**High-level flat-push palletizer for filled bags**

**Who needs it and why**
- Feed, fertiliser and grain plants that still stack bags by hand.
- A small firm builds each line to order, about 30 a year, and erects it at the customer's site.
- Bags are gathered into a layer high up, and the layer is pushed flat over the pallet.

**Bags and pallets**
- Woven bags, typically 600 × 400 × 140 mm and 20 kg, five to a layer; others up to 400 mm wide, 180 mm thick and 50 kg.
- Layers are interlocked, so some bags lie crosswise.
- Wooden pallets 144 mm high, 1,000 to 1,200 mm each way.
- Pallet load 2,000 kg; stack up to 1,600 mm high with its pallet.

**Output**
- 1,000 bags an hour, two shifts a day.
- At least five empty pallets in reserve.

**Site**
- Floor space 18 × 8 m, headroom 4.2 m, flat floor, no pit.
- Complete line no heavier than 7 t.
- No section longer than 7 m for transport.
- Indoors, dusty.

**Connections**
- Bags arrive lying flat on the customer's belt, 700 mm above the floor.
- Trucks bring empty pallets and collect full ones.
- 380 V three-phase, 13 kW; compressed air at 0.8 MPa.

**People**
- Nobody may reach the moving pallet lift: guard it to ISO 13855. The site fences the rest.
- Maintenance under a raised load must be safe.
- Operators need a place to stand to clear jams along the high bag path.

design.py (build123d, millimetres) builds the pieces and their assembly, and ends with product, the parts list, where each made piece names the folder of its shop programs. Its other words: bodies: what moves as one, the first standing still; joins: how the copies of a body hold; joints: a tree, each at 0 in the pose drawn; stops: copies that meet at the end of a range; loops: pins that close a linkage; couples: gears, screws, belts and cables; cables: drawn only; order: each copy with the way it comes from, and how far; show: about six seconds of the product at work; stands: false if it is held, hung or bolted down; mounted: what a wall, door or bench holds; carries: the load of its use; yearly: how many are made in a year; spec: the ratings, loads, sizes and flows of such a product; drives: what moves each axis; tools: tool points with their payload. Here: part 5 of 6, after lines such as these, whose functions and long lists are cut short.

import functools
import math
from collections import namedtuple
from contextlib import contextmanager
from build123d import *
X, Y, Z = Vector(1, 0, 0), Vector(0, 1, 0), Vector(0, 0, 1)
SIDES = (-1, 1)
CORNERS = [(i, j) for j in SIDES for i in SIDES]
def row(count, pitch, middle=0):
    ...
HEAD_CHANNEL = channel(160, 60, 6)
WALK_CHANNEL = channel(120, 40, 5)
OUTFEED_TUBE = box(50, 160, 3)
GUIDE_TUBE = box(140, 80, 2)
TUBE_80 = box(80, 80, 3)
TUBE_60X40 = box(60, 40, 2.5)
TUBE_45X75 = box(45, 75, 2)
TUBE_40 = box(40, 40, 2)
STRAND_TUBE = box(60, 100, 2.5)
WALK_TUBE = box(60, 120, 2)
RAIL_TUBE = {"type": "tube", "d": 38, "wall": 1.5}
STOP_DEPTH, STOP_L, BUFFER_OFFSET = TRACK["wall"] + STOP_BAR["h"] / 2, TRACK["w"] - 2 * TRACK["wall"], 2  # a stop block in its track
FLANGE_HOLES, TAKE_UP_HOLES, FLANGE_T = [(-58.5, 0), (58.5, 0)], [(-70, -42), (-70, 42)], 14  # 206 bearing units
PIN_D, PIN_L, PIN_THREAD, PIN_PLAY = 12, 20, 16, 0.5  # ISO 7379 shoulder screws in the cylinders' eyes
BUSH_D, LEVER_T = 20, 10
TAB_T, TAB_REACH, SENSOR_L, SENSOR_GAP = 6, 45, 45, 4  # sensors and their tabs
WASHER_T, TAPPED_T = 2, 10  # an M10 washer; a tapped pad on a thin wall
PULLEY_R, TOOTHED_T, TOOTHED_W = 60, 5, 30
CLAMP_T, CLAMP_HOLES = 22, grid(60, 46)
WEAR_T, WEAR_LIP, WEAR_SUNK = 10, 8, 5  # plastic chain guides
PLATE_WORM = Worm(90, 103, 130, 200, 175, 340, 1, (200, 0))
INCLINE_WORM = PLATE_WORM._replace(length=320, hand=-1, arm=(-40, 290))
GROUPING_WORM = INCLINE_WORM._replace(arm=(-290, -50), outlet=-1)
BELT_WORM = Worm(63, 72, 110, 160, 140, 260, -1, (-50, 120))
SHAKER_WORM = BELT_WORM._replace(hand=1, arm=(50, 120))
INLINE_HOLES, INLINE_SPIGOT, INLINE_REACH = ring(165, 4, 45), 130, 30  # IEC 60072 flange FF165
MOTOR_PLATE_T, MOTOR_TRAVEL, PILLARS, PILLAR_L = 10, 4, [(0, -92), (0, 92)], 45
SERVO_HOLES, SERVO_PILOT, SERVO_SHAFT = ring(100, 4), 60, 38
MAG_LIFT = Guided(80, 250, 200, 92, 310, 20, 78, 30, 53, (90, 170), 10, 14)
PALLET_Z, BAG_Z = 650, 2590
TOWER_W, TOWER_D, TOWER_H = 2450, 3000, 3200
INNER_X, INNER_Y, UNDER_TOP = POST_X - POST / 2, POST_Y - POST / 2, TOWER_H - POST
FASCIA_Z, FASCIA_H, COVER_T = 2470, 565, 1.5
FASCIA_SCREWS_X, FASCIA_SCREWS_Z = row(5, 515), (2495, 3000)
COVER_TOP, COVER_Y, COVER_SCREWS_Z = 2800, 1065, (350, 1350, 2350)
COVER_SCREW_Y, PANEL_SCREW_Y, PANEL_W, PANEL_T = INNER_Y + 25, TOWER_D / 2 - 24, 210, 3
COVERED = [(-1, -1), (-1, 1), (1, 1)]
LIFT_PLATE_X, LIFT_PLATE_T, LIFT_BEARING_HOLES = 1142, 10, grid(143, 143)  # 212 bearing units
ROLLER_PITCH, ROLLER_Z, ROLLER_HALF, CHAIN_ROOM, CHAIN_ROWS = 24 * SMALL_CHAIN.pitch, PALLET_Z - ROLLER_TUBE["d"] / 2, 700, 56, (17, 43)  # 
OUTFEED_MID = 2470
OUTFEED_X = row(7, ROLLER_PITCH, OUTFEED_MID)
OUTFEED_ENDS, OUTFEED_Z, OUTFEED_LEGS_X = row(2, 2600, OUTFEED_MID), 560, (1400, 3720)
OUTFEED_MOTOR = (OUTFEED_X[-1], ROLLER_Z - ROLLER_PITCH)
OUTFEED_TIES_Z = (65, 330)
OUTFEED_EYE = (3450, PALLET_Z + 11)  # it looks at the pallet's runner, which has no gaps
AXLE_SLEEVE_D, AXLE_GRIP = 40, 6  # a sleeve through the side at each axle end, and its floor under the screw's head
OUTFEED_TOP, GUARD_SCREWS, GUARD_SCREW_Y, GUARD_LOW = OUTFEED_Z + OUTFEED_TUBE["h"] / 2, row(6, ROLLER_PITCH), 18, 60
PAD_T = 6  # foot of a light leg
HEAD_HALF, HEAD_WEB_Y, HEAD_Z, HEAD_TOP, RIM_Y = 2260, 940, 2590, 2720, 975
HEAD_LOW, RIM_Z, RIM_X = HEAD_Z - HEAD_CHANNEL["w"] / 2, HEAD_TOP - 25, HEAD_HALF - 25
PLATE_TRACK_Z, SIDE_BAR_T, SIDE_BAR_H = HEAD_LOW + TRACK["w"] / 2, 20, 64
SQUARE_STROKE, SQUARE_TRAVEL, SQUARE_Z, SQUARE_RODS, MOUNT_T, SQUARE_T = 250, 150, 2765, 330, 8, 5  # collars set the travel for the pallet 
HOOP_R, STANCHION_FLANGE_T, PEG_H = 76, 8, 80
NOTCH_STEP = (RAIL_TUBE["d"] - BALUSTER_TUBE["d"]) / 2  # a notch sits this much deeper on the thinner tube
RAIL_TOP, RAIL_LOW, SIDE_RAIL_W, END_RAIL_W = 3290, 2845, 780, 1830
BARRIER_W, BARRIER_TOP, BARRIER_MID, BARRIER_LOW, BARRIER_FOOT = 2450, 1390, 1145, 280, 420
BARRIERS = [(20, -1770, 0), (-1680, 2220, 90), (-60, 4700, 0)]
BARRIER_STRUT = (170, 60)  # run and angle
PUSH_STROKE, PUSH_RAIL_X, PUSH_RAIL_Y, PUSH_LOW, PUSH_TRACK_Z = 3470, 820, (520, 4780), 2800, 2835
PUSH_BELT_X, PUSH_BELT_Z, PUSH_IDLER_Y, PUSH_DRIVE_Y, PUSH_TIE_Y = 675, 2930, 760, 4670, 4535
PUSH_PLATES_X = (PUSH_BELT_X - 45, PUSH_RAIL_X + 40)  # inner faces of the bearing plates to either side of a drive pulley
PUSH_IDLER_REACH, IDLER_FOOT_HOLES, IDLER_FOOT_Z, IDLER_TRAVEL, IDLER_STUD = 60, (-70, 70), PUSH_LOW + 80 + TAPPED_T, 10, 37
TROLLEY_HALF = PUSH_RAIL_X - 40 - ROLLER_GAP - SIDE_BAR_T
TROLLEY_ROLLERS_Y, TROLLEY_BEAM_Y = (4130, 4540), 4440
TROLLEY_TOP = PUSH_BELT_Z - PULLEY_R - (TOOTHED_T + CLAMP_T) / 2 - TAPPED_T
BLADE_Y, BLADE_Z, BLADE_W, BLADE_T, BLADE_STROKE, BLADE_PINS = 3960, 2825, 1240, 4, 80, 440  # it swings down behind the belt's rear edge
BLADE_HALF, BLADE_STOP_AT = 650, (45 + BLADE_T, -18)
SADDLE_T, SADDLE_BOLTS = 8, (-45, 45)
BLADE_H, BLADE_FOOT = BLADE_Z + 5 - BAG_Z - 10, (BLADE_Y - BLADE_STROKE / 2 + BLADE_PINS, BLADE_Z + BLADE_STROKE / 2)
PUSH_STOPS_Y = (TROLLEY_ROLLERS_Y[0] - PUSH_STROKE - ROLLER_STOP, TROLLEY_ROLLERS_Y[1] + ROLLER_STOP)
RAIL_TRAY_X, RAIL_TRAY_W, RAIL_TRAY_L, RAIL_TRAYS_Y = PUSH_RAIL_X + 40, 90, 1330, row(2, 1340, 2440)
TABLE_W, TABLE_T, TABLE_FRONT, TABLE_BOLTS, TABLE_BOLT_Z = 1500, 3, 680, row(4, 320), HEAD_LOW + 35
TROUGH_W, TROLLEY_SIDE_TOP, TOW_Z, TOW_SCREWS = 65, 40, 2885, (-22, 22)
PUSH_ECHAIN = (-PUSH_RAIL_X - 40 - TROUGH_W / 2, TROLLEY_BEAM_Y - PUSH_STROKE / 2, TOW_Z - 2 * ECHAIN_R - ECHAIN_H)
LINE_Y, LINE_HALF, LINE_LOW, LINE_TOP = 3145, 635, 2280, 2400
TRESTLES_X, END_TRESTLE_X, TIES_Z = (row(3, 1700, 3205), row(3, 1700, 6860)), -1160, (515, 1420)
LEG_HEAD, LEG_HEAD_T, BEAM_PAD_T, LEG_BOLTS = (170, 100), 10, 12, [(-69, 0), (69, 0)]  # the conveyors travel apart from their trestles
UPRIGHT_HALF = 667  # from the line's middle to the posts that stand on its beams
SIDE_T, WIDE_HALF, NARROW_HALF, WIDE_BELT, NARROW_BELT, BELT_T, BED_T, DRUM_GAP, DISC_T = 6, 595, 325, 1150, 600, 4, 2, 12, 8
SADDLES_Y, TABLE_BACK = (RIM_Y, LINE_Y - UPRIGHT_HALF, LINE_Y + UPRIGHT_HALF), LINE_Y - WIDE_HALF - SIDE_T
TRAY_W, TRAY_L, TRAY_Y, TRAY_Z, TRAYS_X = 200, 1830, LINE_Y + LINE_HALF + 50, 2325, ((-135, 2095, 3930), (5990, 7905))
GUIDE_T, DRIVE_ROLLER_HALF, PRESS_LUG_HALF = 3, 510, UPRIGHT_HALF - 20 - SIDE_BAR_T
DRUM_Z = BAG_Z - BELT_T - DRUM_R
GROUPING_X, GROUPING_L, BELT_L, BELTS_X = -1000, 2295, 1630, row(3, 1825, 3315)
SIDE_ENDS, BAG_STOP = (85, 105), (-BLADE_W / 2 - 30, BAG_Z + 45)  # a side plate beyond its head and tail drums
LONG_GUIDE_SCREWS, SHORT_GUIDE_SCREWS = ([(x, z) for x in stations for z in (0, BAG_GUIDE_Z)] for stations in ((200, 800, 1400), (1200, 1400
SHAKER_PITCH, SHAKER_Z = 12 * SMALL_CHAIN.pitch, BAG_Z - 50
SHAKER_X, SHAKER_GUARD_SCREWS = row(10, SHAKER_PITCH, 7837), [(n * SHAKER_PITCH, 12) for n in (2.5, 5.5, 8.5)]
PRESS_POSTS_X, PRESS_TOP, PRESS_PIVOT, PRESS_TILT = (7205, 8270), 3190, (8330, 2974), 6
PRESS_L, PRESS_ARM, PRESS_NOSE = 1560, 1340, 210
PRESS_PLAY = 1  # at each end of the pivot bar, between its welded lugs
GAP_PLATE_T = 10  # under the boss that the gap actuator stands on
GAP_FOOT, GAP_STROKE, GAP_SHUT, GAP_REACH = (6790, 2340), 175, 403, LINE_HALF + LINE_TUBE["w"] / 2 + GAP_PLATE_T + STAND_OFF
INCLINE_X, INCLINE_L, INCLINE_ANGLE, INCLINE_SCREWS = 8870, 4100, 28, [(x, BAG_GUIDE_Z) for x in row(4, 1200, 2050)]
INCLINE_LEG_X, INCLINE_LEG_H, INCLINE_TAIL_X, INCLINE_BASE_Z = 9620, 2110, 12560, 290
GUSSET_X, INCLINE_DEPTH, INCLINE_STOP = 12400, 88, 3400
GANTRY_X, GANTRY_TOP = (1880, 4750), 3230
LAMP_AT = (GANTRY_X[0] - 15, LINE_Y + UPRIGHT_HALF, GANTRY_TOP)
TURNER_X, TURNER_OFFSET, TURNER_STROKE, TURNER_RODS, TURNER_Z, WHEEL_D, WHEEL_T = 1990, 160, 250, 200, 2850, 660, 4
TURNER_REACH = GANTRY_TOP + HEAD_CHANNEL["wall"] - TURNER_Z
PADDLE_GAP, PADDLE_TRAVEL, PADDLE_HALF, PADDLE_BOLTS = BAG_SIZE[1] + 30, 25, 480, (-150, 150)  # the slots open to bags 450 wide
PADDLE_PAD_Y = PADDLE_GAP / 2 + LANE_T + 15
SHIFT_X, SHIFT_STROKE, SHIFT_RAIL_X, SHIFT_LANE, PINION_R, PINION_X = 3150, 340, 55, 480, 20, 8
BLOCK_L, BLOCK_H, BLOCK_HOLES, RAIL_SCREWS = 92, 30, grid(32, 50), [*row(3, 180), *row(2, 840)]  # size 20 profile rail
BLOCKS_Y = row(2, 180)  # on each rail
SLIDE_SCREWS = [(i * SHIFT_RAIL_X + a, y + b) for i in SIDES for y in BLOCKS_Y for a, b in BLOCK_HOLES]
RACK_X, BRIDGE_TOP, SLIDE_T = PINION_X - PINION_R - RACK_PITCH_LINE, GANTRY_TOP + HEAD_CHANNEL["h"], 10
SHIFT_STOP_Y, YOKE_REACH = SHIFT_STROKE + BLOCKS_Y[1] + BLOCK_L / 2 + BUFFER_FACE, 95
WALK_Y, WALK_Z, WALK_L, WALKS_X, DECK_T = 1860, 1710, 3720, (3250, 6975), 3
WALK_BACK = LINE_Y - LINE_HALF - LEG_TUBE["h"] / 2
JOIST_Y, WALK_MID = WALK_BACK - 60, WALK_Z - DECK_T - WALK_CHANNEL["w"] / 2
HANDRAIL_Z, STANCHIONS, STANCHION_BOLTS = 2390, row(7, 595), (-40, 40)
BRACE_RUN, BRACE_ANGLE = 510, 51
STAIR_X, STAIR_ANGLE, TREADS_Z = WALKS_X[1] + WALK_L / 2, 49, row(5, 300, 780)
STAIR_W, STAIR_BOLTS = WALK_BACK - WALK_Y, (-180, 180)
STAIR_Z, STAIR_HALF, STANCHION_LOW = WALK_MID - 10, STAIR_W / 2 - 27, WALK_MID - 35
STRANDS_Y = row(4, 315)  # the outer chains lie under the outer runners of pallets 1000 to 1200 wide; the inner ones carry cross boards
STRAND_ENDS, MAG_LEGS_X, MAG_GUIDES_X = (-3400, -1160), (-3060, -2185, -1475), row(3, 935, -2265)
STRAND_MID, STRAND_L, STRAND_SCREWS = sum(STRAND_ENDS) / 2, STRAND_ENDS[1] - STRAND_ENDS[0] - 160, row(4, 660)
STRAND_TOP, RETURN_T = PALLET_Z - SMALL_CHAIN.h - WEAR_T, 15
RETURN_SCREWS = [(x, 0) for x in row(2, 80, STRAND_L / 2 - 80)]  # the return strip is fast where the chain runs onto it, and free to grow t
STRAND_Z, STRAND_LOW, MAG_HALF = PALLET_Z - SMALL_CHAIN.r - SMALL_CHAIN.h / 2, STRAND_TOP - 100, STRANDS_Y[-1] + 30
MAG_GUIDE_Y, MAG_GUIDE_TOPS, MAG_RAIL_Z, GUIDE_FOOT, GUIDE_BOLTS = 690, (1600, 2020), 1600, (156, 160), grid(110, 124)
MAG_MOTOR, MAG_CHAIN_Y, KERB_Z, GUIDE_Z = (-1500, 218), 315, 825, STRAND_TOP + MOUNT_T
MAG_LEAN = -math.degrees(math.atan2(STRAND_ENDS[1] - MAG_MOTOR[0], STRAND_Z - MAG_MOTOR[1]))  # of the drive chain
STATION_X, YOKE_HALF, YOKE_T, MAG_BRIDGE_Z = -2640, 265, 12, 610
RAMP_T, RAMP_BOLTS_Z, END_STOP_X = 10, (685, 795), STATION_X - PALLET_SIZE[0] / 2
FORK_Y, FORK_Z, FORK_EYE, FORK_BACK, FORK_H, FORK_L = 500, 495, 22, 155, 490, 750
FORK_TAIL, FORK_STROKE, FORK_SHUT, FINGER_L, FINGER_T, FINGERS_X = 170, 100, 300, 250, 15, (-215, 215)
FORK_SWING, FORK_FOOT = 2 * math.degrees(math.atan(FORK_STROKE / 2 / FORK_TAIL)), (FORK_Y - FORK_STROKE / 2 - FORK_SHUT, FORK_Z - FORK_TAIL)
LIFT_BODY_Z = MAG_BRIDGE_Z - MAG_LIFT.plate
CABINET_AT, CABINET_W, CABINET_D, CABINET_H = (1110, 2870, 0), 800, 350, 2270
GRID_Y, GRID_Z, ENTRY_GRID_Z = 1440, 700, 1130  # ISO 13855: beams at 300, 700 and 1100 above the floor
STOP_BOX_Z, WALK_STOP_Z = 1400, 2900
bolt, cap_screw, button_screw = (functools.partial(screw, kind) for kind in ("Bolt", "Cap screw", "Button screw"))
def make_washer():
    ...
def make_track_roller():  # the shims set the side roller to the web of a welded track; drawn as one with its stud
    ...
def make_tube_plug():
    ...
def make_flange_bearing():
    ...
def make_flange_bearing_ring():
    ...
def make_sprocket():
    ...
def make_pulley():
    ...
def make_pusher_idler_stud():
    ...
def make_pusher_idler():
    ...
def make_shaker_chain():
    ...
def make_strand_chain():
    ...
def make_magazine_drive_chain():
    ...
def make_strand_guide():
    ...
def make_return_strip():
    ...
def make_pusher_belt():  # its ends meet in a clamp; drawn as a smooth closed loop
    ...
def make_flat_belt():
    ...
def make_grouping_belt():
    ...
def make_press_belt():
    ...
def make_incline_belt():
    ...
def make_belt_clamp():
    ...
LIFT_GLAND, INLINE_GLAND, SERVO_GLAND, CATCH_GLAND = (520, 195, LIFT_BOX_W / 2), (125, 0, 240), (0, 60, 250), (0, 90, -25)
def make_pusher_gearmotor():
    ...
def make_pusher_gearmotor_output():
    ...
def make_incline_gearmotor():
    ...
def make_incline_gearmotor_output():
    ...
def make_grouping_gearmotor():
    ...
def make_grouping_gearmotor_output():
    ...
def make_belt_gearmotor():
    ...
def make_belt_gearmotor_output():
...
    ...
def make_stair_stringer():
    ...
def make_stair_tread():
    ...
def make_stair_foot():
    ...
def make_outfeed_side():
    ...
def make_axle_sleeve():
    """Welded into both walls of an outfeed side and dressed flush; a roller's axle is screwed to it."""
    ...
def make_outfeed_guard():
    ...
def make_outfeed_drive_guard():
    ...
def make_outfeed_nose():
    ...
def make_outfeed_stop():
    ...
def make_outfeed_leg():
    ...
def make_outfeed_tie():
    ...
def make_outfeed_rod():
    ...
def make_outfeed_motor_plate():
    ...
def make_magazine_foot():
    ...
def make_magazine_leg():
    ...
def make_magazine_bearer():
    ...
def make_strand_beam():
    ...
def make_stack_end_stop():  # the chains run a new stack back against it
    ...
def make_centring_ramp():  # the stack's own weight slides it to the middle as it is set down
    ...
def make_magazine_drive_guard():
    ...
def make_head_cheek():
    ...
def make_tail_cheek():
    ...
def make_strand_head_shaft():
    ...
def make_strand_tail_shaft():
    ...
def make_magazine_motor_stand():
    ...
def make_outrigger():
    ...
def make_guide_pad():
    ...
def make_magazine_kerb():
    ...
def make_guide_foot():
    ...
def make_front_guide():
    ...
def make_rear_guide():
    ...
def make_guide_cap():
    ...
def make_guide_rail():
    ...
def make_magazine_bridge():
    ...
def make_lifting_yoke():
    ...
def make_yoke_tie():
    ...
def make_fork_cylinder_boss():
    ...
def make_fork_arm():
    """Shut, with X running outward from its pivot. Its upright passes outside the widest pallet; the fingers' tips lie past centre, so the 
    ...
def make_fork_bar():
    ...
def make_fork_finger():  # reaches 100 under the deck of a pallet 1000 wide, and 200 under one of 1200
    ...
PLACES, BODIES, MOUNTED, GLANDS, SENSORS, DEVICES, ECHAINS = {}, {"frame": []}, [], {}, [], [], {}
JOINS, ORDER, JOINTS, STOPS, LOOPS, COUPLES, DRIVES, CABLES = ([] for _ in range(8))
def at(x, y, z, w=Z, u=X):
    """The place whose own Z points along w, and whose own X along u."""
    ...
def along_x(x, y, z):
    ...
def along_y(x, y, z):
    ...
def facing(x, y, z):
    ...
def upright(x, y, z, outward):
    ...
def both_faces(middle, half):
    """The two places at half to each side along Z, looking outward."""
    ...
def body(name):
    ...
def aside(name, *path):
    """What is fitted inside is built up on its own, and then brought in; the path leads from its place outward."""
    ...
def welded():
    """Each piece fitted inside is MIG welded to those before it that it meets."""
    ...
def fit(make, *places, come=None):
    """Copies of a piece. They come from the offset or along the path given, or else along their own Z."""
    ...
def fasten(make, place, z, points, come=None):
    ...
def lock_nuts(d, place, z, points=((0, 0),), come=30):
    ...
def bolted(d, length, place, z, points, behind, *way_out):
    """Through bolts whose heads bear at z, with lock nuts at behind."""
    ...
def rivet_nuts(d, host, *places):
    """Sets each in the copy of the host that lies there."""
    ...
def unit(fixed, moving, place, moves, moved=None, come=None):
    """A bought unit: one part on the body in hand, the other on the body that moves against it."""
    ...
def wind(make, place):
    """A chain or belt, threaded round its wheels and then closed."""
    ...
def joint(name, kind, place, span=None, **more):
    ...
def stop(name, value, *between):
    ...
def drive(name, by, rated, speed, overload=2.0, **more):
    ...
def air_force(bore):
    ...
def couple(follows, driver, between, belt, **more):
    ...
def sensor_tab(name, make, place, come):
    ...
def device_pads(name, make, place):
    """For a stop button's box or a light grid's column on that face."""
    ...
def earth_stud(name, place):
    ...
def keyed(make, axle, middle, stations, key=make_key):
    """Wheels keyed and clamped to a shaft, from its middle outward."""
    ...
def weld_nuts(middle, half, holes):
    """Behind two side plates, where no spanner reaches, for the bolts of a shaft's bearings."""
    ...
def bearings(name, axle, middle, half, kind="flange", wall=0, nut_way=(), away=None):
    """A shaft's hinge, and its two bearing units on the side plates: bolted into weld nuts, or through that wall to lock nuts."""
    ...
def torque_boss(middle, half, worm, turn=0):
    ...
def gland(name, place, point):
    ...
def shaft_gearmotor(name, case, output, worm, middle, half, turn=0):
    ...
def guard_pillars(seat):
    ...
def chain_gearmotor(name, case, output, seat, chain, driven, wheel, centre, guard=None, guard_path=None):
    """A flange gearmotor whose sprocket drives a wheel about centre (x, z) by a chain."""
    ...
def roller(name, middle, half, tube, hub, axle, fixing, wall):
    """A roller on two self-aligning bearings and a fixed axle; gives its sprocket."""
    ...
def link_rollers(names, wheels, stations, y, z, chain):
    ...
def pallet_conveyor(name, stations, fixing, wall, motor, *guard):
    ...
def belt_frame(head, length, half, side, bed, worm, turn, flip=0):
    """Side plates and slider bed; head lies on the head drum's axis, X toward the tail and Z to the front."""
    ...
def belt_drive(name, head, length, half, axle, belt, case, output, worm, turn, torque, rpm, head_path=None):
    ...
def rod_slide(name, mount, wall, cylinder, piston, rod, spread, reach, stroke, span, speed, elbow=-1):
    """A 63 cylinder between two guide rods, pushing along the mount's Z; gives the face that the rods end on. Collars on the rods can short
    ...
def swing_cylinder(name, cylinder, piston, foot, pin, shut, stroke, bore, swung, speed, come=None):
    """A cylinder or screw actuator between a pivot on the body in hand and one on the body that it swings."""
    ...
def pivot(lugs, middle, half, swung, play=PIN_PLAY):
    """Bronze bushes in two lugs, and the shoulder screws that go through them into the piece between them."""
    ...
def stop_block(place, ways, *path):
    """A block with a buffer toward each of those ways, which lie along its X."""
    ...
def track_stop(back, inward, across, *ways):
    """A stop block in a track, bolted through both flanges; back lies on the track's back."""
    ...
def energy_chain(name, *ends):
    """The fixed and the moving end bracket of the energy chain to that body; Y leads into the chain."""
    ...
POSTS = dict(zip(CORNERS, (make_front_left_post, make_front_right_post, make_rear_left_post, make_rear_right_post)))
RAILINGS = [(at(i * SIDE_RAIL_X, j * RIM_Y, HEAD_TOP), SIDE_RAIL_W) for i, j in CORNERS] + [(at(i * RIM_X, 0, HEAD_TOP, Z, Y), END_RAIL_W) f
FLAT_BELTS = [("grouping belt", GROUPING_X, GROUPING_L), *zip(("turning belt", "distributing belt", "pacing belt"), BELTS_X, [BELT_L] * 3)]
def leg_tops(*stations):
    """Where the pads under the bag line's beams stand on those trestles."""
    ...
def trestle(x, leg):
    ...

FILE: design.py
def walkway_frame(k):
    """Three trestles with their length of walkway."""
    for x in TRESTLES_X[k]:
        trestle(x, make_trestle_leg)
        fit(make_walkway_bracket, along_y(x, 0, WALK_MID), come=-100)
        foot = WALK_MID - WALK_TUBE["h"] / 2 - BRACE_RUN * math.tan(math.radians(BRACE_ANGLE))
        fit(make_walkway_brace, at(x, WALK_BACK, foot, -Y, Z) * Rot(0, BRACE_ANGLE, 0), come=X * 100)
    fit(make_walkway_joist, *[along_x((a + b) / 2, JOIST_Y, WALK_Z - DECK_T - 25) for a, b in zip(TRESTLES_X[k], TRESTLES_X[k][1:])], come=Z * 100)
    fit(make_walkway_rib, *[along_x(WALKS_X[k] + STANCHIONS[n] - DECK_T / 2, WALK_Y, WALK_MID) for n in (1, 2, 4, 5)], come=Z * 200)
    fit(make_walkway_stringer, at(WALKS_X[k], WALK_Y, WALK_MID, X, -Z), come=-Y * 100)
    fit(make_walkway_end, at(WALKS_X[k] + WALK_L / 2, WALK_Y + STAIR_W / 2, WALK_MID, Y, -Z), come=X * 100)
    fit(make_walkway_deck, at(WALKS_X[k], WALK_Y, WALK_Z))


def line_frame(k, beam, belts):
    """Two beams with their conveyor sides and cable tray."""
    fit(beam, *[along_x(0, LINE_Y + j * LINE_HALF, (LINE_LOW + LINE_TOP) / 2) for j in SIDES], come=Z * 200)
    fit(make_beam_pad, *[top * Pos(0, 0, -BEAM_PAD_T) for top in leg_tops(*TRESTLES_X[k])])
    fit(make_cable_tray, *[at(x, TRAY_Y, TRAY_Z) for x in TRAYS_X[k]], come=Y * 100)
    for name, x, length in belts:
        kind = (make_belt_side, make_belt_bed, BELT_WORM, 90) if length == BELT_L else (make_grouping_side, make_grouping_bed, GROUPING_WORM, 0)
        belt_frame(facing(x, LINE_Y, DRUM_Z), length, WIDE_HALF, *kind)


def uprights(make, stations):
    fit(make, *[at(x, LINE_Y + j * UPRIGHT_HALF, 0) for x in stations for j in SIDES])


def bag_line():
    with aside("end trestle", Y * 1200), welded():
        trestle(END_TRESTLE_X, make_end_trestle_leg)
    with aside("turning trestles", Y * 1200), welded():
        walkway_frame(0)
        earth_stud("walkway", at(TRESTLES_X[0][0] - 40, LINE_Y + LINE_HALF - 70, PAD_T))
    with aside("flattening trestles", X * 500), welded():
        walkway_frame(1)
    with aside("turning frame", Z * 500), welded():
        fit(make_grouping_beam, *[along_x(0, LINE_Y + j * LINE_HALF, LINE_TOP - 20) for j in SIDES], come=Z * 100)
        fit(make_beam_pad, *[top * Pos(0, 0, -BEAM_PAD_T) for top in leg_tops(END_TRESTLE_X)])
        line_frame(0, make_turning_beam, FLAT_BELTS[:3])
        earth_stud("turning frame", at(TRAYS_X[0][1], LINE_Y + LINE_HALF + 20, LINE_TOP))
        fit(make_bag_stop, at(BAG_STOP[0], LINE_Y, BAG_STOP[1], Y, Z), come=Z * 100)
        uprights(make_rail_post, row(2, 2 * PUSH_RAIL_X))
        fit(make_rail_saddle, *[at(i * PUSH_RAIL_X, y, PUSH_LOW - SADDLE_T) for i in SIDES for y in SADDLES_Y[1:]])
        uprights(make_gantry_post, GANTRY_X)
        fit(make_gantry_rail, *[at(0, LINE_Y + j * UPRIGHT_HALF, GANTRY_TOP - 30, X, Z) for j in SIDES], come=Z * 100)
        fit(make_lamp_pad, at(*LAMP_AT))
        fit(make_turner_bridge, along_y(TURNER_X, LINE_Y, GANTRY_TOP), come=Z * 100)
        fit(make_distributor_bridge, at(SHIFT_X, LINE_Y, BRIDGE_TOP, Y), come=Z * 100)
        for name, x in (("counting eye", 1000), ("turner eye", 2650), ("pacing eye", 4000)):
            sensor_tab(name, make_photo_eye, facing(x, LINE_Y + WIDE_HALF + SIDE_T, BAG_Z - 2 + TAB_REACH), Z * 100)
        device_pads("turner stop", make_stop_box, upright(GANTRY_X[0] + TUBE_60X40["w"] / 2, LINE_Y - UPRIGHT_HALF, WALK_STOP_Z, X))
    with aside("flattening frame", Z * 500), welded():
        line_frame(1, make_flattening_beam, FLAT_BELTS[3:])
        earth_stud("flattening frame", at(TRAYS_X[1][0], LINE_Y + LINE_HALF + 20, LINE_TOP))
        first = facing(SHAKER_X[0], LINE_Y, SHAKER_Z)
        fit(make_shaker_side, first * Pos(0, 0, WIDE_HALF), first * Pos(0, 0, -WIDE_HALF - SIDE_T), come=Z * 200)
        weld_nuts(first, WIDE_HALF, FLANGE_HOLES)
        torque_boss(first, WIDE_HALF + SIDE_T, SHAKER_WORM, -90)
        fit(make_gap_boss_plate, facing(GAP_FOOT[0], WALK_BACK, GAP_FOOT[1]))
        fit(make_torque_boss, facing(GAP_FOOT[0], WALK_BACK - GAP_PLATE_T, GAP_FOOT[1]))
        uprights(make_press_post, PRESS_POSTS_X)
        fit(make_press_top_rail, *[at(0, LINE_Y + j * UPRIGHT_HALF, PRESS_TOP - 30, X, Z) for j in SIDES], come=Z * 100)
        fit(make_press_cross_rail, *[at(x, LINE_Y, PRESS_TOP - 30, Y, Z) for x in PRESS_POSTS_X], come=Z * 100)
        fit(make_press_lug, *[facing(PRESS_PIVOT[0], y, PRESS_PIVOT[1]) for y in (LINE_Y - PRESS_LUG_HALF, LINE_Y + PRESS_LUG_HALF + SIDE_BAR_T)], come=X * 200)
        device_pads("press stop", make_stop_box, upright(PRESS_POSTS_X[0] + TUBE_60X40["w"] / 2, LINE_Y - UPRIGHT_HALF, WALK_STOP_Z, X))
    fit(bolt(10, 20), *[top * Pos(x, y, LEG_HEAD_T) for top in leg_tops(END_TRESTLE_X, *TRESTLES_X[0], *TRESTLES_X[1]) for x, y in LEG_BOLTS])
    flange = facing(0, TABLE_BACK, TABLE_BOLT_Z)
    with aside("transfer table", Z * 180, Y * 3500), welded():  # its front end lies on the head's sill
        fit(make_table_flange, flange)
        fit(make_table_bearer, *[along_y(x, 0, HEAD_LOW + TUBE_45X75["h"] / 2) for x in row(3, 560)], come=-100)
        fit(make_transfer_table, at(0, 0, HEAD_LOW + TUBE_45X75["h"], Z, Y))
    fasten(bolt(8, 16), flange, SIDE_T, [(x, 0) for x in TABLE_BOLTS], 150)
    belt_drive("grouping belt", facing(GROUPING_X, LINE_Y, DRUM_Z), GROUPING_L, WIDE_HALF, make_grouping_head_shaft, make_grouping_belt,
               make_grouping_gearmotor, make_grouping_gearmotor_output, GROUPING_WORM, 0, 129, 93)  # 1570 N; slipping under 250 kg of bags asks 1350
    for name, x, length in FLAT_BELTS[1:]:  # 0.82 m/s at 50 Hz
        belt_drive(name, facing(x, LINE_Y, DRUM_Z), length, WIDE_HALF, make_wide_head_shaft, make_flat_belt, make_belt_gearmotor, make_belt_gearmotor_output, BELT_WORM, 90, 46, 93)
    fit(make_signal_lamp, at(*LAMP_AT) * Pos(0, 0, TAPPED_T))
    gland("signal lamp", at(*LAMP_AT), (0, 12, 110))
    side_guides(make_short_bag_guide, facing(BELTS_X[1], LINE_Y, DRUM_Z), WIDE_HALF, SHORT_GUIDE_SCREWS)
    side_guides(make_long_bag_guide, facing(BELTS_X[2], LINE_Y, DRUM_Z), WIDE_HALF, LONG_GUIDE_SCREWS)


def side_guides(make, start, half, screws):
    fit(make, start * Pos(0, 0, half + SIDE_T), start * Pos(0, 0, -half - SIDE_T - GUIDE_T), come=Z * 100)
    fit(button_screw(6, 10), *[seat for point in screws for seat in both_faces(start * Pos(point), half + SIDE_T + GUIDE_T)])


def flattener():
    first, half = facing(SHAKER_X[0], LINE_Y, SHAKER_Z), WIDE_HALF + SIDE_T
    names = [f"square roller {k + 1}" for k in range(len(SHAKER_X))]
    with aside(names[0], Z * 150), body(names[0]):
        with welded():
            fit(make_drive_roller_tube, first)
            fit(make_drive_roller_end, *both_faces(first, DRIVE_ROLLER_HALF))
            axle, = fit(make_drive_roller_shaft, first, come=1500)
        wheels = keyed(make_sprocket, axle, first, [CHAIN_ROOM - WIDE_HALF - CHAIN_ROWS[0]])
    bearings(names[0], axle, first, half)
    drive(names[0], shaft_gearmotor(names[0], make_shaker_gearmotor, make_shaker_gearmotor_output, SHAKER_WORM, first, half, -90), 46, 560)
    for k, x in enumerate(SHAKER_X[1:], 1):
        wheels.append(roller(names[k], along_y(x, LINE_Y, SHAKER_Z) * Rot(0, 0, 45 * (k % 2)), WIDE_HALF,
                             make_square_roller_tube, make_square_roller_hub, make_square_roller_axle, bolt(12, 25), SIDE_T))
    link_rollers(names, wheels, SHAKER_X, LINE_Y + WIDE_HALF - CHAIN_ROOM, SHAKER_Z, make_shaker_chain)
    fit(make_shaker_guard, at(SHAKER_X[0], LINE_Y + WIDE_HALF, SHAKER_Z), come=200)
    fit(button_screw(6, 10), *[first * Pos(x, y, -half - COVER_T) * Rot(180, 0, 0) for x, y in SHAKER_GUARD_SCREWS])
    hinge = facing(PRESS_PIVOT[0], LINE_Y, PRESS_PIVOT[1])
    start = hinge * Rot(0, 0, PRESS_TILT) * Pos(-PRESS_ARM, 0, 0)
    with aside("press frame", -X * 1600), body("press frame"), welded():
        belt_frame(start, PRESS_L, NARROW_HALF, make_press_side, make_press_bed, BELT_WORM, 0, 180)
        fit(make_press_cross_tube, *[start * Pos(x, 0, 0) for x in row(2, PRESS_L / 2, PRESS_ARM / 2)], come=Z * 200)
        fit(make_press_pivot_bar, hinge, come=1200)
        fit(make_press_nose_bar, start * Pos(-PRESS_NOSE, 0, 0), come=1200)
    pivot(("Press lug-1", "Press lug-2"), hinge, PRESS_LUG_HALF, "press frame", PRESS_PLAY)
    joint("press frame", "hinge", hinge, (-4, 2.7))
    swing_cylinder("press gap", make_gap_actuator, make_gap_actuator_rod, facing(GAP_FOOT[0], LINE_Y - GAP_REACH, GAP_FOOT[1]),
                   start * Pos(-PRESS_NOSE, 0, GAP_REACH), GAP_SHUT, GAP_STROKE, 36, "press frame", 10)
    with body("press frame"):  # 0.5 m/s
        belt_drive("press belt", start, PRESS_L, NARROW_HALF, make_press_head_shaft, make_press_belt, make_press_gearmotor, make_press_gearmotor_output, BELT_WORM, 0, 95, 56,
                   [-Plane(start).y_dir * 135, -X * 600])


def incline():
    start, lanes = facing(INCLINE_X, LINE_Y, DRUM_Z) * Rot(0, 0, -INCLINE_ANGLE), row(2, 2 * (NARROW_HALF + SIDE_T + 50), LINE_Y)
    with aside("incline", X * 500), welded():
        for x, leg in ((INCLINE_LEG_X, make_incline_leg), (INCLINE_TAIL_X, make_incline_tail_leg)):
            MOUNTED.extend(fit(make_leg_foot, *[at(x, y, 0) for y in lanes]))
            fit(leg, *[at(x, y, 0) for y in lanes])
        fit(make_leg_cap, *[at(INCLINE_LEG_X, y, INCLINE_LEG_H) for y in lanes])
        fit(make_incline_base, *[along_x(0, y, INCLINE_BASE_Z) for y in lanes], come=X * 100)
        fit(make_incline_tie, *[along_y(x, LINE_Y, INCLINE_BASE_Z) for x in (INCLINE_LEG_X, INCLINE_TAIL_X)], come=-Z * 200)
        fit(make_incline_gusset, *[facing(GUSSET_X, y, INCLINE_BASE_Z) for y in (LINE_Y - NARROW_HALF, LINE_Y + NARROW_HALF + SIDE_T)], come=Z * 200)
        belt_frame(start, INCLINE_L, NARROW_HALF, make_incline_side, make_incline_bed, INCLINE_WORM, 90)
        earth_stud("incline", both_faces(start * Pos(170, -45, 0), NARROW_HALF + SIDE_T)[1])
        device_pads("incline stop", make_stop_box, start * Pos(INCLINE_STOP, -15, -NARROW_HALF - SIDE_T) * Rot(0, 180, 0))
    belt_drive("incline belt", start, INCLINE_L, NARROW_HALF, make_incline_head_shaft, make_incline_belt,
               make_incline_gearmotor, make_incline_gearmotor_output, INCLINE_WORM, 90, 200, 56)  # 0.5 m/s
    side_guides(make_incline_guide, start, NARROW_HALF, INCLINE_SCREWS)


def turner():
    """The belt stops a bag between the paddles, 200 short of the axis. A quarter turn lays it across the belt and 200 to one side, where the pattern wants it; then the wheel lifts."""
    mount = at(TURNER_X, LINE_Y, GANTRY_TOP + SIDE_T, -Z, Y)
    face = rod_slide("turner lift", mount, SIDE_T, make_turner_cylinder, make_turner_piston, make_turner_guide_rod, TURNER_RODS, TURNER_REACH, TURNER_STROKE, (-TURNER_STROKE, 0), 400, 1)
    seat = at(TURNER_X + TURNER_OFFSET, LINE_Y, TURNER_Z)
    wheel = seat * Pos(0, 0, -SERVO_SHAFT - WHEEL_T)
    with body("turner lift"):
        fit(make_turner_plate, face)
        fasten(bolt(10, 25), face, SLIDE_T, [(x, 0) for x in row(3, TURNER_RODS)])
        with aside("turning wheel", -Z * 8, X * 600), body("turner"):
            with welded():
                fit(make_turner_disc, wheel)
                fit(make_turner_hub, wheel * Pos(0, 0, WHEEL_T) * Rot(0, 0, 90))
            for name, side in (("rear paddle", wheel), ("front paddle", wheel * Rot(0, 0, 180))):
                with aside(name, -Z * 100), welded():
                    fit(make_turner_paddle, side * at(0, PADDLE_GAP / 2, 0, Y, -Z))
                    fit(make_paddle_pad, side * Pos(0, PADDLE_PAD_Y, -TAPPED_T))
                for make, z in ((make_washer, WHEEL_T), (bolt(10, 20), WHEEL_T + WASHER_T)):
                    fasten(make, side, z, [(x, PADDLE_PAD_Y) for x in PADDLE_BOLTS])
        by = unit(make_turner_servo, make_turner_servo_output, seat, "turner")
        for point in SERVO_HOLES:
            fasten(cap_screw(6, 16), seat, 10, [point])
        with body("turner"):
            fit(bolt(8, 16), wheel * Rot(180, 0, 0))
        joint("turner", "hinge", seat, (-270, 270))
    drive("turner", by, 86, 450)  # 2.4 N m at 3000 rpm through 40:1
    gland("turner", seat, SERVO_GLAND)


def distributor():
    top = at(SHIFT_X, LINE_Y, BRIDGE_TOP)
    screws = [(0, y) for y in RAIL_SCREWS]
    rack, = fit(make_rack, top * Pos(RACK_X, 0, 0))
    fasten(cap_screw(5, 16), top * Pos(RACK_X, 0, 0), 10, screws)
    blocks = []
    for i in SIDES:
        rail = top * Pos(i * SHIFT_RAIL_X, 0, 0)
        front, rear = (rail * Pos(0, y, 0) for y in BLOCKS_Y)
        blocks.append(unit(make_profile_rail, make_rail_block, rail, "distributor", front)[1])
        fasten(cap_screw(5, 16), rail, 10, screws)
        with body("distributor"):
            blocks += fit(make_rail_block, rear, come=Y * RAIL_L / 2)
    for j, block in zip(SIDES, blocks):
        end = top * at(-SHIFT_RAIL_X, j * SHIFT_STOP_Y, STOP_L / 2, Z, Y)
        stop("distributor", j * SHIFT_STROKE, block, *stop_block(end, [-Y * j], Z * 100))
        bolted(10, 80, end, STOP_L / 2, [(0, 0)], -STOP_L / 2 - HEAD_CHANNEL["wall"])
    joint("distributor", "slide", along_y(*top.position), (-SHIFT_STROKE, SHIFT_STROKE))
    seat = top * Pos(PINION_X, 0, BLOCK_H + SLIDE_T)
    with body("distributor"):
        with aside("distributor slide", X * 500), welded():
            fit(make_distributor_slide, top * Pos(0, 0, BLOCK_H))
            fit(make_distributor_yoke, top * along_x(YOKE_REACH, 0, BLOCK_H))
            fit(make_distributor_guide, *[at(SHIFT_X, LINE_Y + j * SHIFT_LANE / 2, BAG_Z + 95, Y * j, Z * j) for j in SIDES], come=-100)
        fasten(cap_screw(5, 16), top, BLOCK_H + SLIDE_T, SLIDE_SCREWS)
        with aside("distributor servo", Z * 100):
            by = unit(make_distributor_servo, make_distributor_servo_output, seat, "pinion")
            with body("pinion"):
                pinion, = fit(make_pinion, seat, come=-60)
        fasten(cap_screw(6, 16), seat, 10, SERVO_HOLES)
        joint("pinion", "hinge", seat)
    JOINS.append([pinion, by[1], "clamp"])
    COUPLES.append({"follows": "pinion", "drive": "distributor", "ratio": math.degrees(1 / PINION_R), "between": [pinion, rack], "unit": True})
    drive("distributor", by, 22e3 / PINION_R, 620, 2.5)  # 22 N m at 300 rpm
    gland("distributor", seat, SERVO_GLAND)

def pusher():
    middle, inner, half = along_x(0, PUSH_DRIVE_Y, PUSH_BELT_Z), PUSH_PLATES_X[0], PUSH_PLATES_X[1] + SIDE_T
    with aside("pusher frame", Y * 4200), welded():
        fit(make_pusher_rail, *[along_y(i * PUSH_RAIL_X, 0, PUSH_LOW + 40) for i in SIDES])
        fit(make_pusher_track, *[at(i * (PUSH_RAIL_X - 40), 0, PUSH_TRACK_Z, Y, -Z * i) for i in SIDES], come=Z * 200)
        fit(make_pusher_tie, along_x(0, PUSH_TIE_Y, PUSH_LOW + 100), come=Z * 100)
        fit(make_pusher_bearing_plate, *[middle * Pos(0, 0, x) for x in (-half, half - SIDE_T, -inner - SIDE_T, inner)], come=Z * 200)
        for back in (half - SIDE_T, -inner - SIDE_T):
            weld_nuts(middle, back, FLANGE_HOLES)
        torque_boss(middle, half, PLATE_WORM)
        fit(make_tensioner_pad, *[at(i * PUSH_RAIL_X, PUSH_IDLER_Y, IDLER_FOOT_Z - TAPPED_T) for i in SIDES])
        fit(make_rail_tray, *[at(RAIL_TRAY_X, y, PUSH_LOW + 3, Z, -Y) for y in RAIL_TRAYS_Y], come=X * 100)
        fit(make_energy_chain_trough, at(*PUSH_ECHAIN, Z, Y), come=-X * 100)
        sensor_tab("pusher home", make_proximity_sensor, at(300, PUSH_TIE_Y - 30 - TAB_REACH, TROLLEY_TOP + SENSOR_GAP + SENSOR_L, -Z), -Y * 100)
    fit(cap_screw(8, 12), *[at(i * PUSH_RAIL_X, y + b, PUSH_LOW + TUBE_80["wall"]) for i in SIDES for y in SADDLES_Y for b in SADDLE_BOLTS], come=110)
    hinge, foot = along_x(0, BLADE_Y, BLADE_Z), along_x(-LEVER_T, *BLADE_FOOT)
    with aside("trolley", Y * 1000), body("pusher"):
        with welded():
            fit(make_trolley_beam, at(0, TROLLEY_BEAM_Y, TROLLEY_TOP - 25, X, Z))
            fit(make_clamp_pad, *[at(i * PUSH_BELT_X, TROLLEY_BEAM_Y, TROLLEY_TOP, Z, Y) for i in SIDES])
            fit(make_blade_stop, hinge * Pos(BLADE_STOP_AT))
            fit(make_trolley_side, hinge * Pos(0, 0, TROLLEY_HALF), hinge * Pos(0, 0, -TROLLEY_HALF - SIDE_BAR_T), come=Z * 100)
            sides = fit(make_blade_lug, hinge * Pos(0, 0, BLADE_HALF), hinge * Pos(0, 0, -BLADE_HALF - SIDE_BAR_T), come=Z * 100)
            fit(make_blade_cylinder_lug, foot * Pos(0, 0, -LEVER_T), come=Z * 100)
        with body("blade"), welded():
            fit(make_blade_bar, hinge, come=-Y * 100)
            fit(make_pusher_blade, along_y(0, BLADE_Y + 15, BAG_Z + 10 + BLADE_H / 2), come=-Z * 100)
            fit(make_blade_heel, hinge * Pos(0, 0, BLADE_W / 2), hinge * Pos(0, 0, -BLADE_W / 2 - SIDE_BAR_T), come=-Z * 100)
            fit(make_blade_lever, hinge * Pos(0, 0, -2 * LEVER_T), come=(Z - Y) * 60)
        pivot(sides, hinge, BLADE_HALF, "blade")
        joint("blade", "hinge", hinge, (-90, 0))
        rollers = fit(make_track_roller, *[at(i * (TROLLEY_HALF + SIDE_BAR_T), y, PUSH_TRACK_Z, X * i, Y) for i in SIDES for y in TROLLEY_ROLLERS_Y])
    with body("pusher"):
        swing_cylinder("blade lift", make_blade_cylinder, make_blade_piston, foot, foot * Pos(-BLADE_PINS, 0, 0), BLADE_PINS - BLADE_STROKE, BLADE_STROKE, 40, "blade", 200)
    buffers = [track_stop((i * (PUSH_RAIL_X - 40), y, PUSH_TRACK_Z), -X * i, Z, -Y * j)[0] for i in SIDES for j, y in zip(SIDES, PUSH_STOPS_Y)]
    tow, screws = at(PUSH_ECHAIN[0], TROLLEY_BEAM_Y, TOW_Z), [(-TROLLEY_HALF - SIDE_BAR_T / 2, TROLLEY_BEAM_Y + y) for y in TOW_SCREWS]
    with body("pusher"):
        with aside("tow arm", Z * 100), welded():
            fit(make_pusher_tow_arm, tow)
            fasten(make_tow_arm_sleeve, Location(), TOW_Z, screws, -50)
        fasten(button_screw(8, 40), Location(), TOW_Z + SIDE_T, screws)
    energy_chain("pusher", at(*PUSH_ECHAIN, Z, -X), tow * Rot(180, 0, 0))
    joint("pusher", "slide", facing(0, BLADE_Y, BLADE_Z), (0, PUSH_STROKE))
    stop("pusher", 0, rollers[1], buffers[1])
    stop("pusher", PUSH_STROKE, rollers[0], buffers[0])
    seats = both_faces(middle, -inner)
    with aside("pusher shaft", Z * 200), body("pusher shaft"):
        axle, = fit(make_pusher_shaft, middle)
        with body("frame"):
            JOINS.extend([unit(make_flange_bearing, make_flange_bearing_ring, seat, "pusher shaft", come=-600)[1], axle, "clamp"] for seat in seats)
        pulleys = keyed(make_pulley, axle, middle, row(2, 2 * PUSH_BELT_X))
    bearings("pusher shaft", axle, middle, half)
    for seat in seats:  # tightened last, where the shaft has lined them up
        fasten(bolt(14, 35), seat, FLANGE_T, FLANGE_HOLES)
    by = shaft_gearmotor("pusher shaft", make_pusher_gearmotor, make_pusher_gearmotor_output, PLATE_WORM, middle, half)
    drive("pusher", by, 65e3 / PULLEY_R, 880, brake=True)  # 65 N m at 140 rpm
    for i, wheel, idler in zip(SIDES, pulleys, ("left pusher idler", "right pusher idler")):
        face = i * (PUSH_BELT_X + PUSH_IDLER_REACH)
        pad, cheek = at(i * PUSH_RAIL_X, PUSH_IDLER_Y, IDLER_FOOT_Z, Z, X * i), at(face, PUSH_IDLER_Y, PUSH_BELT_Z, -X * i, -Y * i)
        with aside(f"{idler} tensioner", Z * 100), welded():
            fit(make_tensioner_foot, pad)
            fit(make_tensioner_cheek, cheek * Pos(0, 0, -LIFT_PLATE_T), come=Z * 100)
        for make, z in ((make_washer, MOUNT_T), (bolt(10, 20), MOUNT_T + WASHER_T)):
            fasten(make, pad, z, [(0, y) for y in IDLER_FOOT_HOLES])
        front = unit(make_pusher_idler_stud, make_pusher_idler, cheek, idler)[1]
        lock_nuts(20, cheek, -LIFT_PLATE_T)
        joint(idler, "hinge", along_x(face, PUSH_IDLER_Y, PUSH_BELT_Z))
        with body("pusher"):
            seat = at(i * PUSH_BELT_X, TROLLEY_BEAM_Y, TROLLEY_TOP + TAPPED_T, Z, Y)
            clamp, = fit(make_belt_clamp, seat)
            fasten(cap_screw(6, 30), seat, CLAMP_T, CLAMP_HOLES)
        belt = wind(make_pusher_belt, along_x(i * PUSH_BELT_X, PUSH_IDLER_Y, PUSH_BELT_Z))
        couple(idler, "pusher shaft", (front, wheel), belt)
    couple("pusher shaft", "pusher", (wheel, clamp), belt, ratio=-math.degrees(1 / PULLEY_R))


def pallet_fork(j, name):
    """Drawn open. It swings in and holds the stack by its second pallet while the lowest one leaves."""
    hinge, swung = at(STATION_X, j * FORK_Y, FORK_Z, X * j, Y * j), f"{name} swing"
    fork, half, face = hinge * Rot(0, 0, -FORK_SWING), YOKE_HALF + PIN_PLAY, STATION_X + YOKE_HALF + PIN_PLAY + SIDE_BAR_T
    with body(swung):
        with aside(name, Y * j * 500), welded():
            arms = fit(make_fork_arm, fork * Pos(0, 0, half), fork * Pos(0, 0, -half - SIDE_BAR_T))
            middle = (FORK_BACK - TUBE_60X40["h"] / 2, FORK_H + TUBE_60X40["w"] / 2, j * (sum(MAG_GUIDES_X[:2]) / 2 - STATION_X))
            fit(make_fork_bar, fork * Pos(middle) * Rot(0, 0, 90), come=Z * 100)
            fit(make_fork_finger, *[fork * at(FORK_BACK - 5, FORK_H, x, -Y, -X) for x in FINGERS_X])
        pivot(arms, hinge, half, "magazine lift")
    joint(swung, "hinge", hinge, (0, round(FORK_SWING, 1)))
    foot = along_x(face, j * FORK_FOOT[0], FORK_FOOT[1])
    swing_cylinder(name, make_fork_cylinder, make_fork_piston, foot, foot * Pos(j * FORK_SHUT, 0, 0), FORK_SHUT, FORK_STROKE, 50, swung, 100, [X * 25, -Z * 150, Y * j * 900])


@aside("magazine", -X * 1200)
def magazine():
    tail, nose = (along_y(x, 0, STRAND_Z) for x in STRAND_ENDS)
    motor = facing(MAG_MOTOR[0], MAG_CHAIN_Y - INLINE_REACH, MAG_MOTOR[1])
    leaning = motor * Rot(0, 0, MAG_LEAN)
    jacks = [at(STATION_X + i * (YOKE_HALF + MAG_LIFT.t / 2), 0, LIFT_BODY_Z, Z, -Y * i) for i in SIDES]
    with aside("magazine frame", -X * 600), welded():
        MOUNTED.extend(fit(make_magazine_foot, *[at(x, j * (MAG_HALF - 48), 0, Z, X * j) for x in MAG_LEGS_X for j in SIDES], at(MAG_MOTOR[0], motor.position.Y, 0)))
        earth_stud("magazine", at(MAG_LEGS_X[2] + 35, MAG_HALF - 80, PAD_T))
        fit(make_magazine_leg, *[at(x, j * (MAG_HALF - 25), 0) for x in MAG_LEGS_X for j in SIDES])
        fit(make_magazine_motor_stand, motor * Pos(0, 0, -MOTOR_PLATE_T), come=Z * 100)
        guard_pillars(leaning)
        fit(make_magazine_bearer, *[along_y(x, 0, STRAND_LOW - 25) for x in MAG_LEGS_X], come=Z * 100)
        fit(make_strand_beam, *[along_x(STRAND_MID, y, STRAND_TOP - 50) for y in STRANDS_Y], come=Z * 100)
        fit(make_stack_end_stop, *[facing(END_STOP_X, y, PALLET_Z) for y in row(2, 2 * (MAG_HALF - STRAND_TUBE["w"]) - RAMP_T, RAMP_T / 2)], come=Z * 200)
        fit(make_magazine_bridge, *[jack * Pos(0, 0, MAG_BRIDGE_Z - LIFT_BODY_Z) for jack in jacks])
        for make, middle, holes in ((make_tail_cheek, tail, TAKE_UP_HOLES), (make_head_cheek, facing(*nose.position), FLANGE_HOLES)):
            fit(make, middle * Pos(0, 0, MAG_HALF), middle * Pos(0, 0, -MAG_HALF - SIDE_T), come=Z * 200)
            weld_nuts(middle, MAG_HALF, holes)
        fit(make_outrigger, *[way(x, 0, STRAND_TOP - 50) for way in (facing, along_y) for x in MAG_GUIDES_X])
        sensor_tab("magazine eye", make_photo_eye, at(STATION_X - 100, MAG_HALF - STRAND_TUBE["w"] - TAB_REACH, STRAND_TOP - SENSOR_L, Z, -X), Z * 100)
        fit(make_guide_pad, *[at(x, j * MAG_GUIDE_Y, STRAND_TOP) for x in MAG_GUIDES_X for j in SIDES])
    for y in STRANDS_Y:
        top, under = at(STRAND_MID, y, STRAND_TOP), at(STRAND_MID, y, STRAND_LOW, -Z)
        fit(make_return_strip, at(STRAND_MID, y, STRAND_LOW + STRAND_TUBE["wall"]), come=-X * (STRAND_L + 200))
        fasten(button_screw(6, 10), under, 0, RETURN_SCREWS)
        rivet_nuts(6, make_strand_beam, *[top * Pos(x, 0, 0) for x in STRAND_SCREWS])
        fit(make_strand_guide, top)
        fasten(button_screw(6, 20), top, WEAR_SUNK, [(x, 0) for x in STRAND_SCREWS])
    with aside("pallet chains", Z * 200), body("pallet chains"):
        axle, = fit(make_strand_head_shaft, nose)
        *drivers, driven = keyed(make_sprocket, axle, nose, [*STRANDS_Y, MAG_CHAIN_Y])
    bearings("pallet chains", axle, nose, MAG_HALF + SIDE_T)
    with aside("pallet chain tail", -X * 200), body("pallet chain tail"):
        axle, = fit(make_strand_tail_shaft, tail)
        followers = keyed(make_sprocket, axle, tail, STRANDS_Y)
    bearings("pallet chain tail", axle, tail, MAG_HALF + SIDE_T, "take-up", away=-X * 300)
    strands = [wind(make_strand_chain, facing(STRAND_ENDS[0], y, STRAND_Z)) for y in STRANDS_Y]
    couple("pallet chain tail", "pallet chains", (followers[0], drivers[0]), strands[0])
    by = chain_gearmotor("magazine motor", make_magazine_gearmotor, make_magazine_gearmotor_output, leaning, make_magazine_drive_chain, "pallet chains", driven,
                         (STRAND_ENDS[1], STRAND_Z), make_magazine_drive_guard, [Y * 50, -Z * 40, X * 700])
    drive("pallet chains", by, 73, 560)  # 0.45 m/s
    with body("magazine lift"):
        with aside("lifting frame", -Z * 100, -Y * 1900):
            with welded():
                fit(make_yoke_tie, *[along_x(STATION_X, j * 0.6 * FORK_Y, FORK_Z - 8) for j in SIDES])
                fit(make_lifting_yoke, *[at(STATION_X + i * (YOKE_HALF - YOKE_T), 0, 0, X * i, Y * i) for i in SIDES])
                fit(make_fork_cylinder_boss, *[along_x(STATION_X + YOKE_HALF, j * FORK_FOOT[0], FORK_FOOT[1]) for j in SIDES])
            for k, jack in enumerate(jacks):
                by = unit(make_magazine_cylinder, make_magazine_piston, jack, "frame", come=300)
                fasten(cap_screw(10, 90), jack * Plane.ZX.location, MAG_LIFT.t / 2 - MAG_LIFT.sunk, JACK_HOLES)
                for port in (0, 1):
                    gland(f"jack {k} {port}", jack, (30 * port - 15, SIDES[k] * MAG_LIFT.t / 2, 30 - MAG_LIFT.length))
        with body("frame"):
            for jack in jacks:
                fasten(bolt(10, 20), jack, MAG_LIFT.plate + MOUNT_T, JACK_TOP_HOLES)
        for j, name in zip(SIDES, ("front fork", "rear fork")):
            pallet_fork(j, name)
    joint("magazine lift", "slide", at(STATION_X, 0, FORK_Z), (-MAG_LIFT.stroke, 0))
    drive("magazine lift", by[::-1], 2 * (air_force(MAG_LIFT.bore) - air_force(20)), 100, 1.3, brake=True)
    for end in (-MAG_LIFT.stroke, 0):
        stop("magazine lift", end, *by)
    for j, name in zip(SIDES, ("front guides", "rear guides")):
        for k, stations in enumerate([MAG_GUIDES_X] if j > 0 else [MAG_GUIDES_X[:1], MAG_GUIDES_X[1:]]):
            feet = [at(x, j * MAG_GUIDE_Y, 0, Z, X if x < STATION_X else -X) for x in stations]
            with aside(f"{name} {k + 1}", Y * j * 400), welded():
                fit(make_guide_foot, *[foot * Pos(0, 0, GUIDE_Z) for foot in feet])
                fit(make_rear_guide if j > 0 else make_front_guide, *feet)
                fit(make_guide_cap, *[foot * Pos(0, 0, MAG_GUIDE_TOPS[j > 0]) for foot in feet])
                if len(feet) > 1:
                    fit(make_magazine_kerb, at(0, j * (MAG_GUIDE_Y + 15), KERB_Z, X, Z), come=Y * j * 100)
                    device_pads("entry grid", make_light_grid if j > 0 else make_grid_mirror, upright(stations[-1] + GUIDE_TUBE["w"] / 2, j * MAG_GUIDE_Y, ENTRY_GRID_Z, X))
                if j > 0:
                    fit(make_guide_rail, along_x(0, MAG_GUIDE_Y + 55, MAG_RAIL_Z), come=Y * 100)
                    device_pads("magazine stop", make_stop_box, upright(stations[0], MAG_GUIDE_Y + GUIDE_TUBE["h"] / 2, STOP_BOX_Z, Y))
            for foot in feet:
                fasten(bolt(8, 16), foot, GUIDE_Z + PAD_T, GUIDE_BOLTS)
        for x, i in zip(MAG_GUIDES_X, (1, -1)):
            side = upright(x + i * GUIDE_TUBE["w"] / 2, j * MAG_GUIDE_Y, 0, X * i)
            rivet_nuts(8, make_rear_guide if j > 0 else make_front_guide, *[side * Pos(0, z, 0) for z in RAMP_BOLTS_Z])
            fit(make_centring_ramp, side * at(0, PALLET_Z, RAMP_T * (i != j), Z * i * j, X * i * j), come=Z * 1400)
            fasten(button_screw(8, 40), side, RAMP_T, [(0, z) for z in RAMP_BOLTS_Z])


def outfeed():
    lanes = row(2, 2 * ROLLER_HALF + OUTFEED_TUBE["w"])
    motor = at(OUTFEED_MOTOR[0], ROLLER_HALF - CHAIN_ROOM + CHAIN_ROWS[0] - INLINE_REACH, OUTFEED_MOTOR[1], -Y, -X)
    with aside("outfeed frame", X * 600), welded():
        MOUNTED.extend(fit(make_leg_foot, *[at(x, y, 0, Z, Y) for x in OUTFEED_LEGS_X for y in lanes]))
        earth_stud("outfeed", at(OUTFEED_LEGS_X[0], lanes[1] + 47, PAD_T))
        fit(make_outfeed_leg, *[at(x, y, 0) for x in OUTFEED_LEGS_X for y in lanes])
        for make, z in zip((make_outfeed_tie, make_outfeed_rod), OUTFEED_TIES_Z):
            fit(make, *[along_y(x, 0, z) for x in OUTFEED_LEGS_X], come=X * 200)
        fit(make_outfeed_motor_plate, facing(*motor.position) * Pos(0, 0, -MOTOR_PLATE_T), come=-X * 300)
        guard_pillars(motor)
        fit(make_outfeed_side, *[at(OUTFEED_MID, y, OUTFEED_Z, X * j, Y * j) for j, y in zip(SIDES, lanes)], come=Z * 200)
        fit(make_axle_sleeve, *[seat for x in OUTFEED_X for seat in both_faces(along_y(x, 0, ROLLER_Z), ROLLER_HALF)])
        outer = ROLLER_HALF + OUTFEED_TUBE["w"]
        fit(make_outfeed_nose, *[facing(OUTFEED_ENDS[1], y, 0) for y in (SIDE_T - outer, outer)], come=X * 100)
        fit(make_outfeed_stop, along_y(OUTFEED_ENDS[1] + 80, 0, PALLET_Z - 12), come=Z * 100)
        device_pads("outfeed stop", make_stop_box, upright(OUTFEED_ENDS[1] + 180, outer, PALLET_Z - 45, Y))
        sensor_tab("outfeed eye", make_photo_eye, facing(OUTFEED_EYE[0], outer + TAB_T, OUTFEED_EYE[1]), Y * 100)
    pallet_conveyor("outfeed", OUTFEED_X, cap_screw(12, 20), AXLE_GRIP, motor, make_outfeed_drive_guard, [-Z * 45, Y * 200])
    seats = rivet_nuts(6, make_outfeed_side, *[at(OUTFEED_MID + x, ROLLER_HALF + GUARD_SCREW_Y, OUTFEED_TOP) for x in GUARD_SCREWS])
    fit(make_outfeed_guard, at(OUTFEED_MID, ROLLER_HALF, ROLLER_Z), come=200)
    fit(button_screw(6, 20), *[seat * Pos(0, 0, COVER_T) for seat in seats])


def covers():
    fascia = facing(0, COVER_T - TOWER_D / 2, 0)
    fit(make_fascia, fascia * Pos(0, FASCIA_Z + FASCIA_H / 2, 0))
    fasten(button_screw(6, 10), fascia, COVER_T, [(x, z) for x in FASCIA_SCREWS_X for z in FASCIA_SCREWS_Z])
    for i, j in COVERED:
        seat = at(i * TOWER_W / 2, 0, 0, X * i, Z)
        points = [(z, -i * j * COVER_SCREW_Y) for z in COVER_SCREWS_Z]
        rivet_nuts(6, POSTS[i, j], *[seat * Pos(point) for point in points])
        fit(make_chain_cover if i == j else make_rear_left_chain_cover, seat, come=300)
        fasten(button_screw(6, 20), seat, COVER_T, points)
    panel, points = at(-INNER_X, -TOWER_D / 2, 0, X, -Z), [(-z, TOWER_D / 2 - PANEL_SCREW_Y) for z in COVER_SCREWS_Z]
    rivet_nuts(6, make_front_left_post, *[panel * Pos(point) for point in points])
    fit(make_front_panel, panel, come=-Y * 100)
    fasten(button_screw(6, 20), panel, PANEL_T, points, 400)


def railings():
    kinds = {SIDE_RAIL_W: (make_side_railing_hoop, make_side_railing_rail, 2), END_RAIL_W: (make_end_railing_hoop, make_end_railing_rail, 5)}
    for k, (place, width) in enumerate(RAILINGS):
        frame, rail, count = kinds[width]
        with aside(f"head railing {k + 1}", Z * 200), welded():
            fit(frame, place)
            fit(make_railing_baluster, *[place * Pos(x, 0, RAIL_LOW - NOTCH_STEP - HEAD_TOP) for x in row(count, width / (count + 1))], come=-200)
            fit(rail, place * at(-width / 2, 0, RAIL_LOW - HEAD_TOP, X, Z), come=-Z * 200)
        fit(button_screw(8, 12), *[place * at(i * (width - RAIL_TUBE["d"]) / 2, 0, PEG_H / 2, -X * i, Y) for i in SIDES])  # they draw the tube's wall onto the pegs
    for k, x in enumerate(WALKS_X):
        flanges, line = [facing(x + v, WALK_Y, WALK_MID) for v in STANCHIONS], WALK_Y - STANCHION_FLANGE_T - RAIL_TUBE["d"] / 2
        with aside(f"handrail {k + 1}", -Y * 200), welded():
            rail, = fit(make_handrail, at(x, line, STANCHION_LOW))
            posts = fit(make_stanchion, *[at(x + v, line, 0) for v in STANCHIONS[1:-1]], come=-100)
            fit(make_stanchion_flange, *flanges, come=-100)
        plugs = fit(make_tube_plug, *[at(x + v, line, STANCHION_LOW, -Z) for v in STANCHIONS], come=30)
        JOINS.extend([plug, tube, "press"] for plug, tube in zip(plugs, (rail, *posts, rail)))
        for flange in flanges:
            bolted(10, 25, flange, STANCHION_FLANGE_T, [(b, 0) for b in STANCHION_BOLTS], -WALK_CHANNEL["wall"])


def stair():
    top, slope = along_x(STAIR_X, WALK_Y + STAIR_W / 2, STAIR_Z), math.tan(math.radians(STAIR_ANGLE))
    lanes = row(2, 2 * STAIR_HALF, top.position.Y)
    with aside("stair", -Y * 800), welded():
        fit(make_stair_head, top)
        fit(make_stair_stringer, *[at(STAIR_X + SIDE_T, y, STAIR_Z, X, -Z) * Rot(0, STAIR_ANGLE, 0) for y in lanes])
        fit(make_stair_tread, *[at(STAIR_X + SIDE_T + (STAIR_Z + 10 - z) / slope, top.position.Y, z, Z, Y) for z in TREADS_Z], come=X * 200)
        MOUNTED.extend(fit(make_stair_foot, *[at(STAIR_X + SIDE_T + (STAIR_Z - PAD_T) / slope, y, 0) for y in lanes], come=-100))
    bolted(10, 25, top, SIDE_T, [(y, WALK_MID - STAIR_Z) for y in STAIR_BOLTS], -WALK_CHANNEL["wall"])


def barriers():
    run, angle = BARRIER_STRUT
    for k, (x, y, turn) in enumerate(BARRIERS):
        place = Pos(x, y, 0) * Rot(0, 0, turn)
        with aside(f"barrier {k + 1}", Z * 300), welded():
            fit(make_barrier_hoop, place * Pos(0, 0, TUBE_40["h"]))
            for make, count, z in ((make_barrier_top_baluster, 3, BARRIER_MID), (make_barrier_baluster, 7, BARRIER_LOW)):
                fit(make, *[place * Pos(v, 0, z - NOTCH_STEP) for v in row(count, BARRIER_W / (count + 1))], come=-z)
                fit(make_barrier_rail, place * at(-BARRIER_W / 2, 0, z, X, Z), come=-Z * z)
            MOUNTED.extend(fit(make_barrier_foot, *[place * along_y(i * BARRIER_W / 2, 0, 20) for i in SIDES], come=-Z * 100))
            apex = TUBE_40["h"] + run * math.tan(math.radians(angle))
            fit(make_barrier_strut, *[place * at(i * BARRIER_W / 2, j * RAIL_TUBE["d"] / 2, apex, Y * j, -Z) * Rot(0, angle, 0) for i, j in CORNERS], come=Z * 100)


CABINET = at(*CABINET_AT, -X, -Y)
CABINET_SIDE = CABINET * at(-CABINET_W / 2, 0, 0, -X, Z)
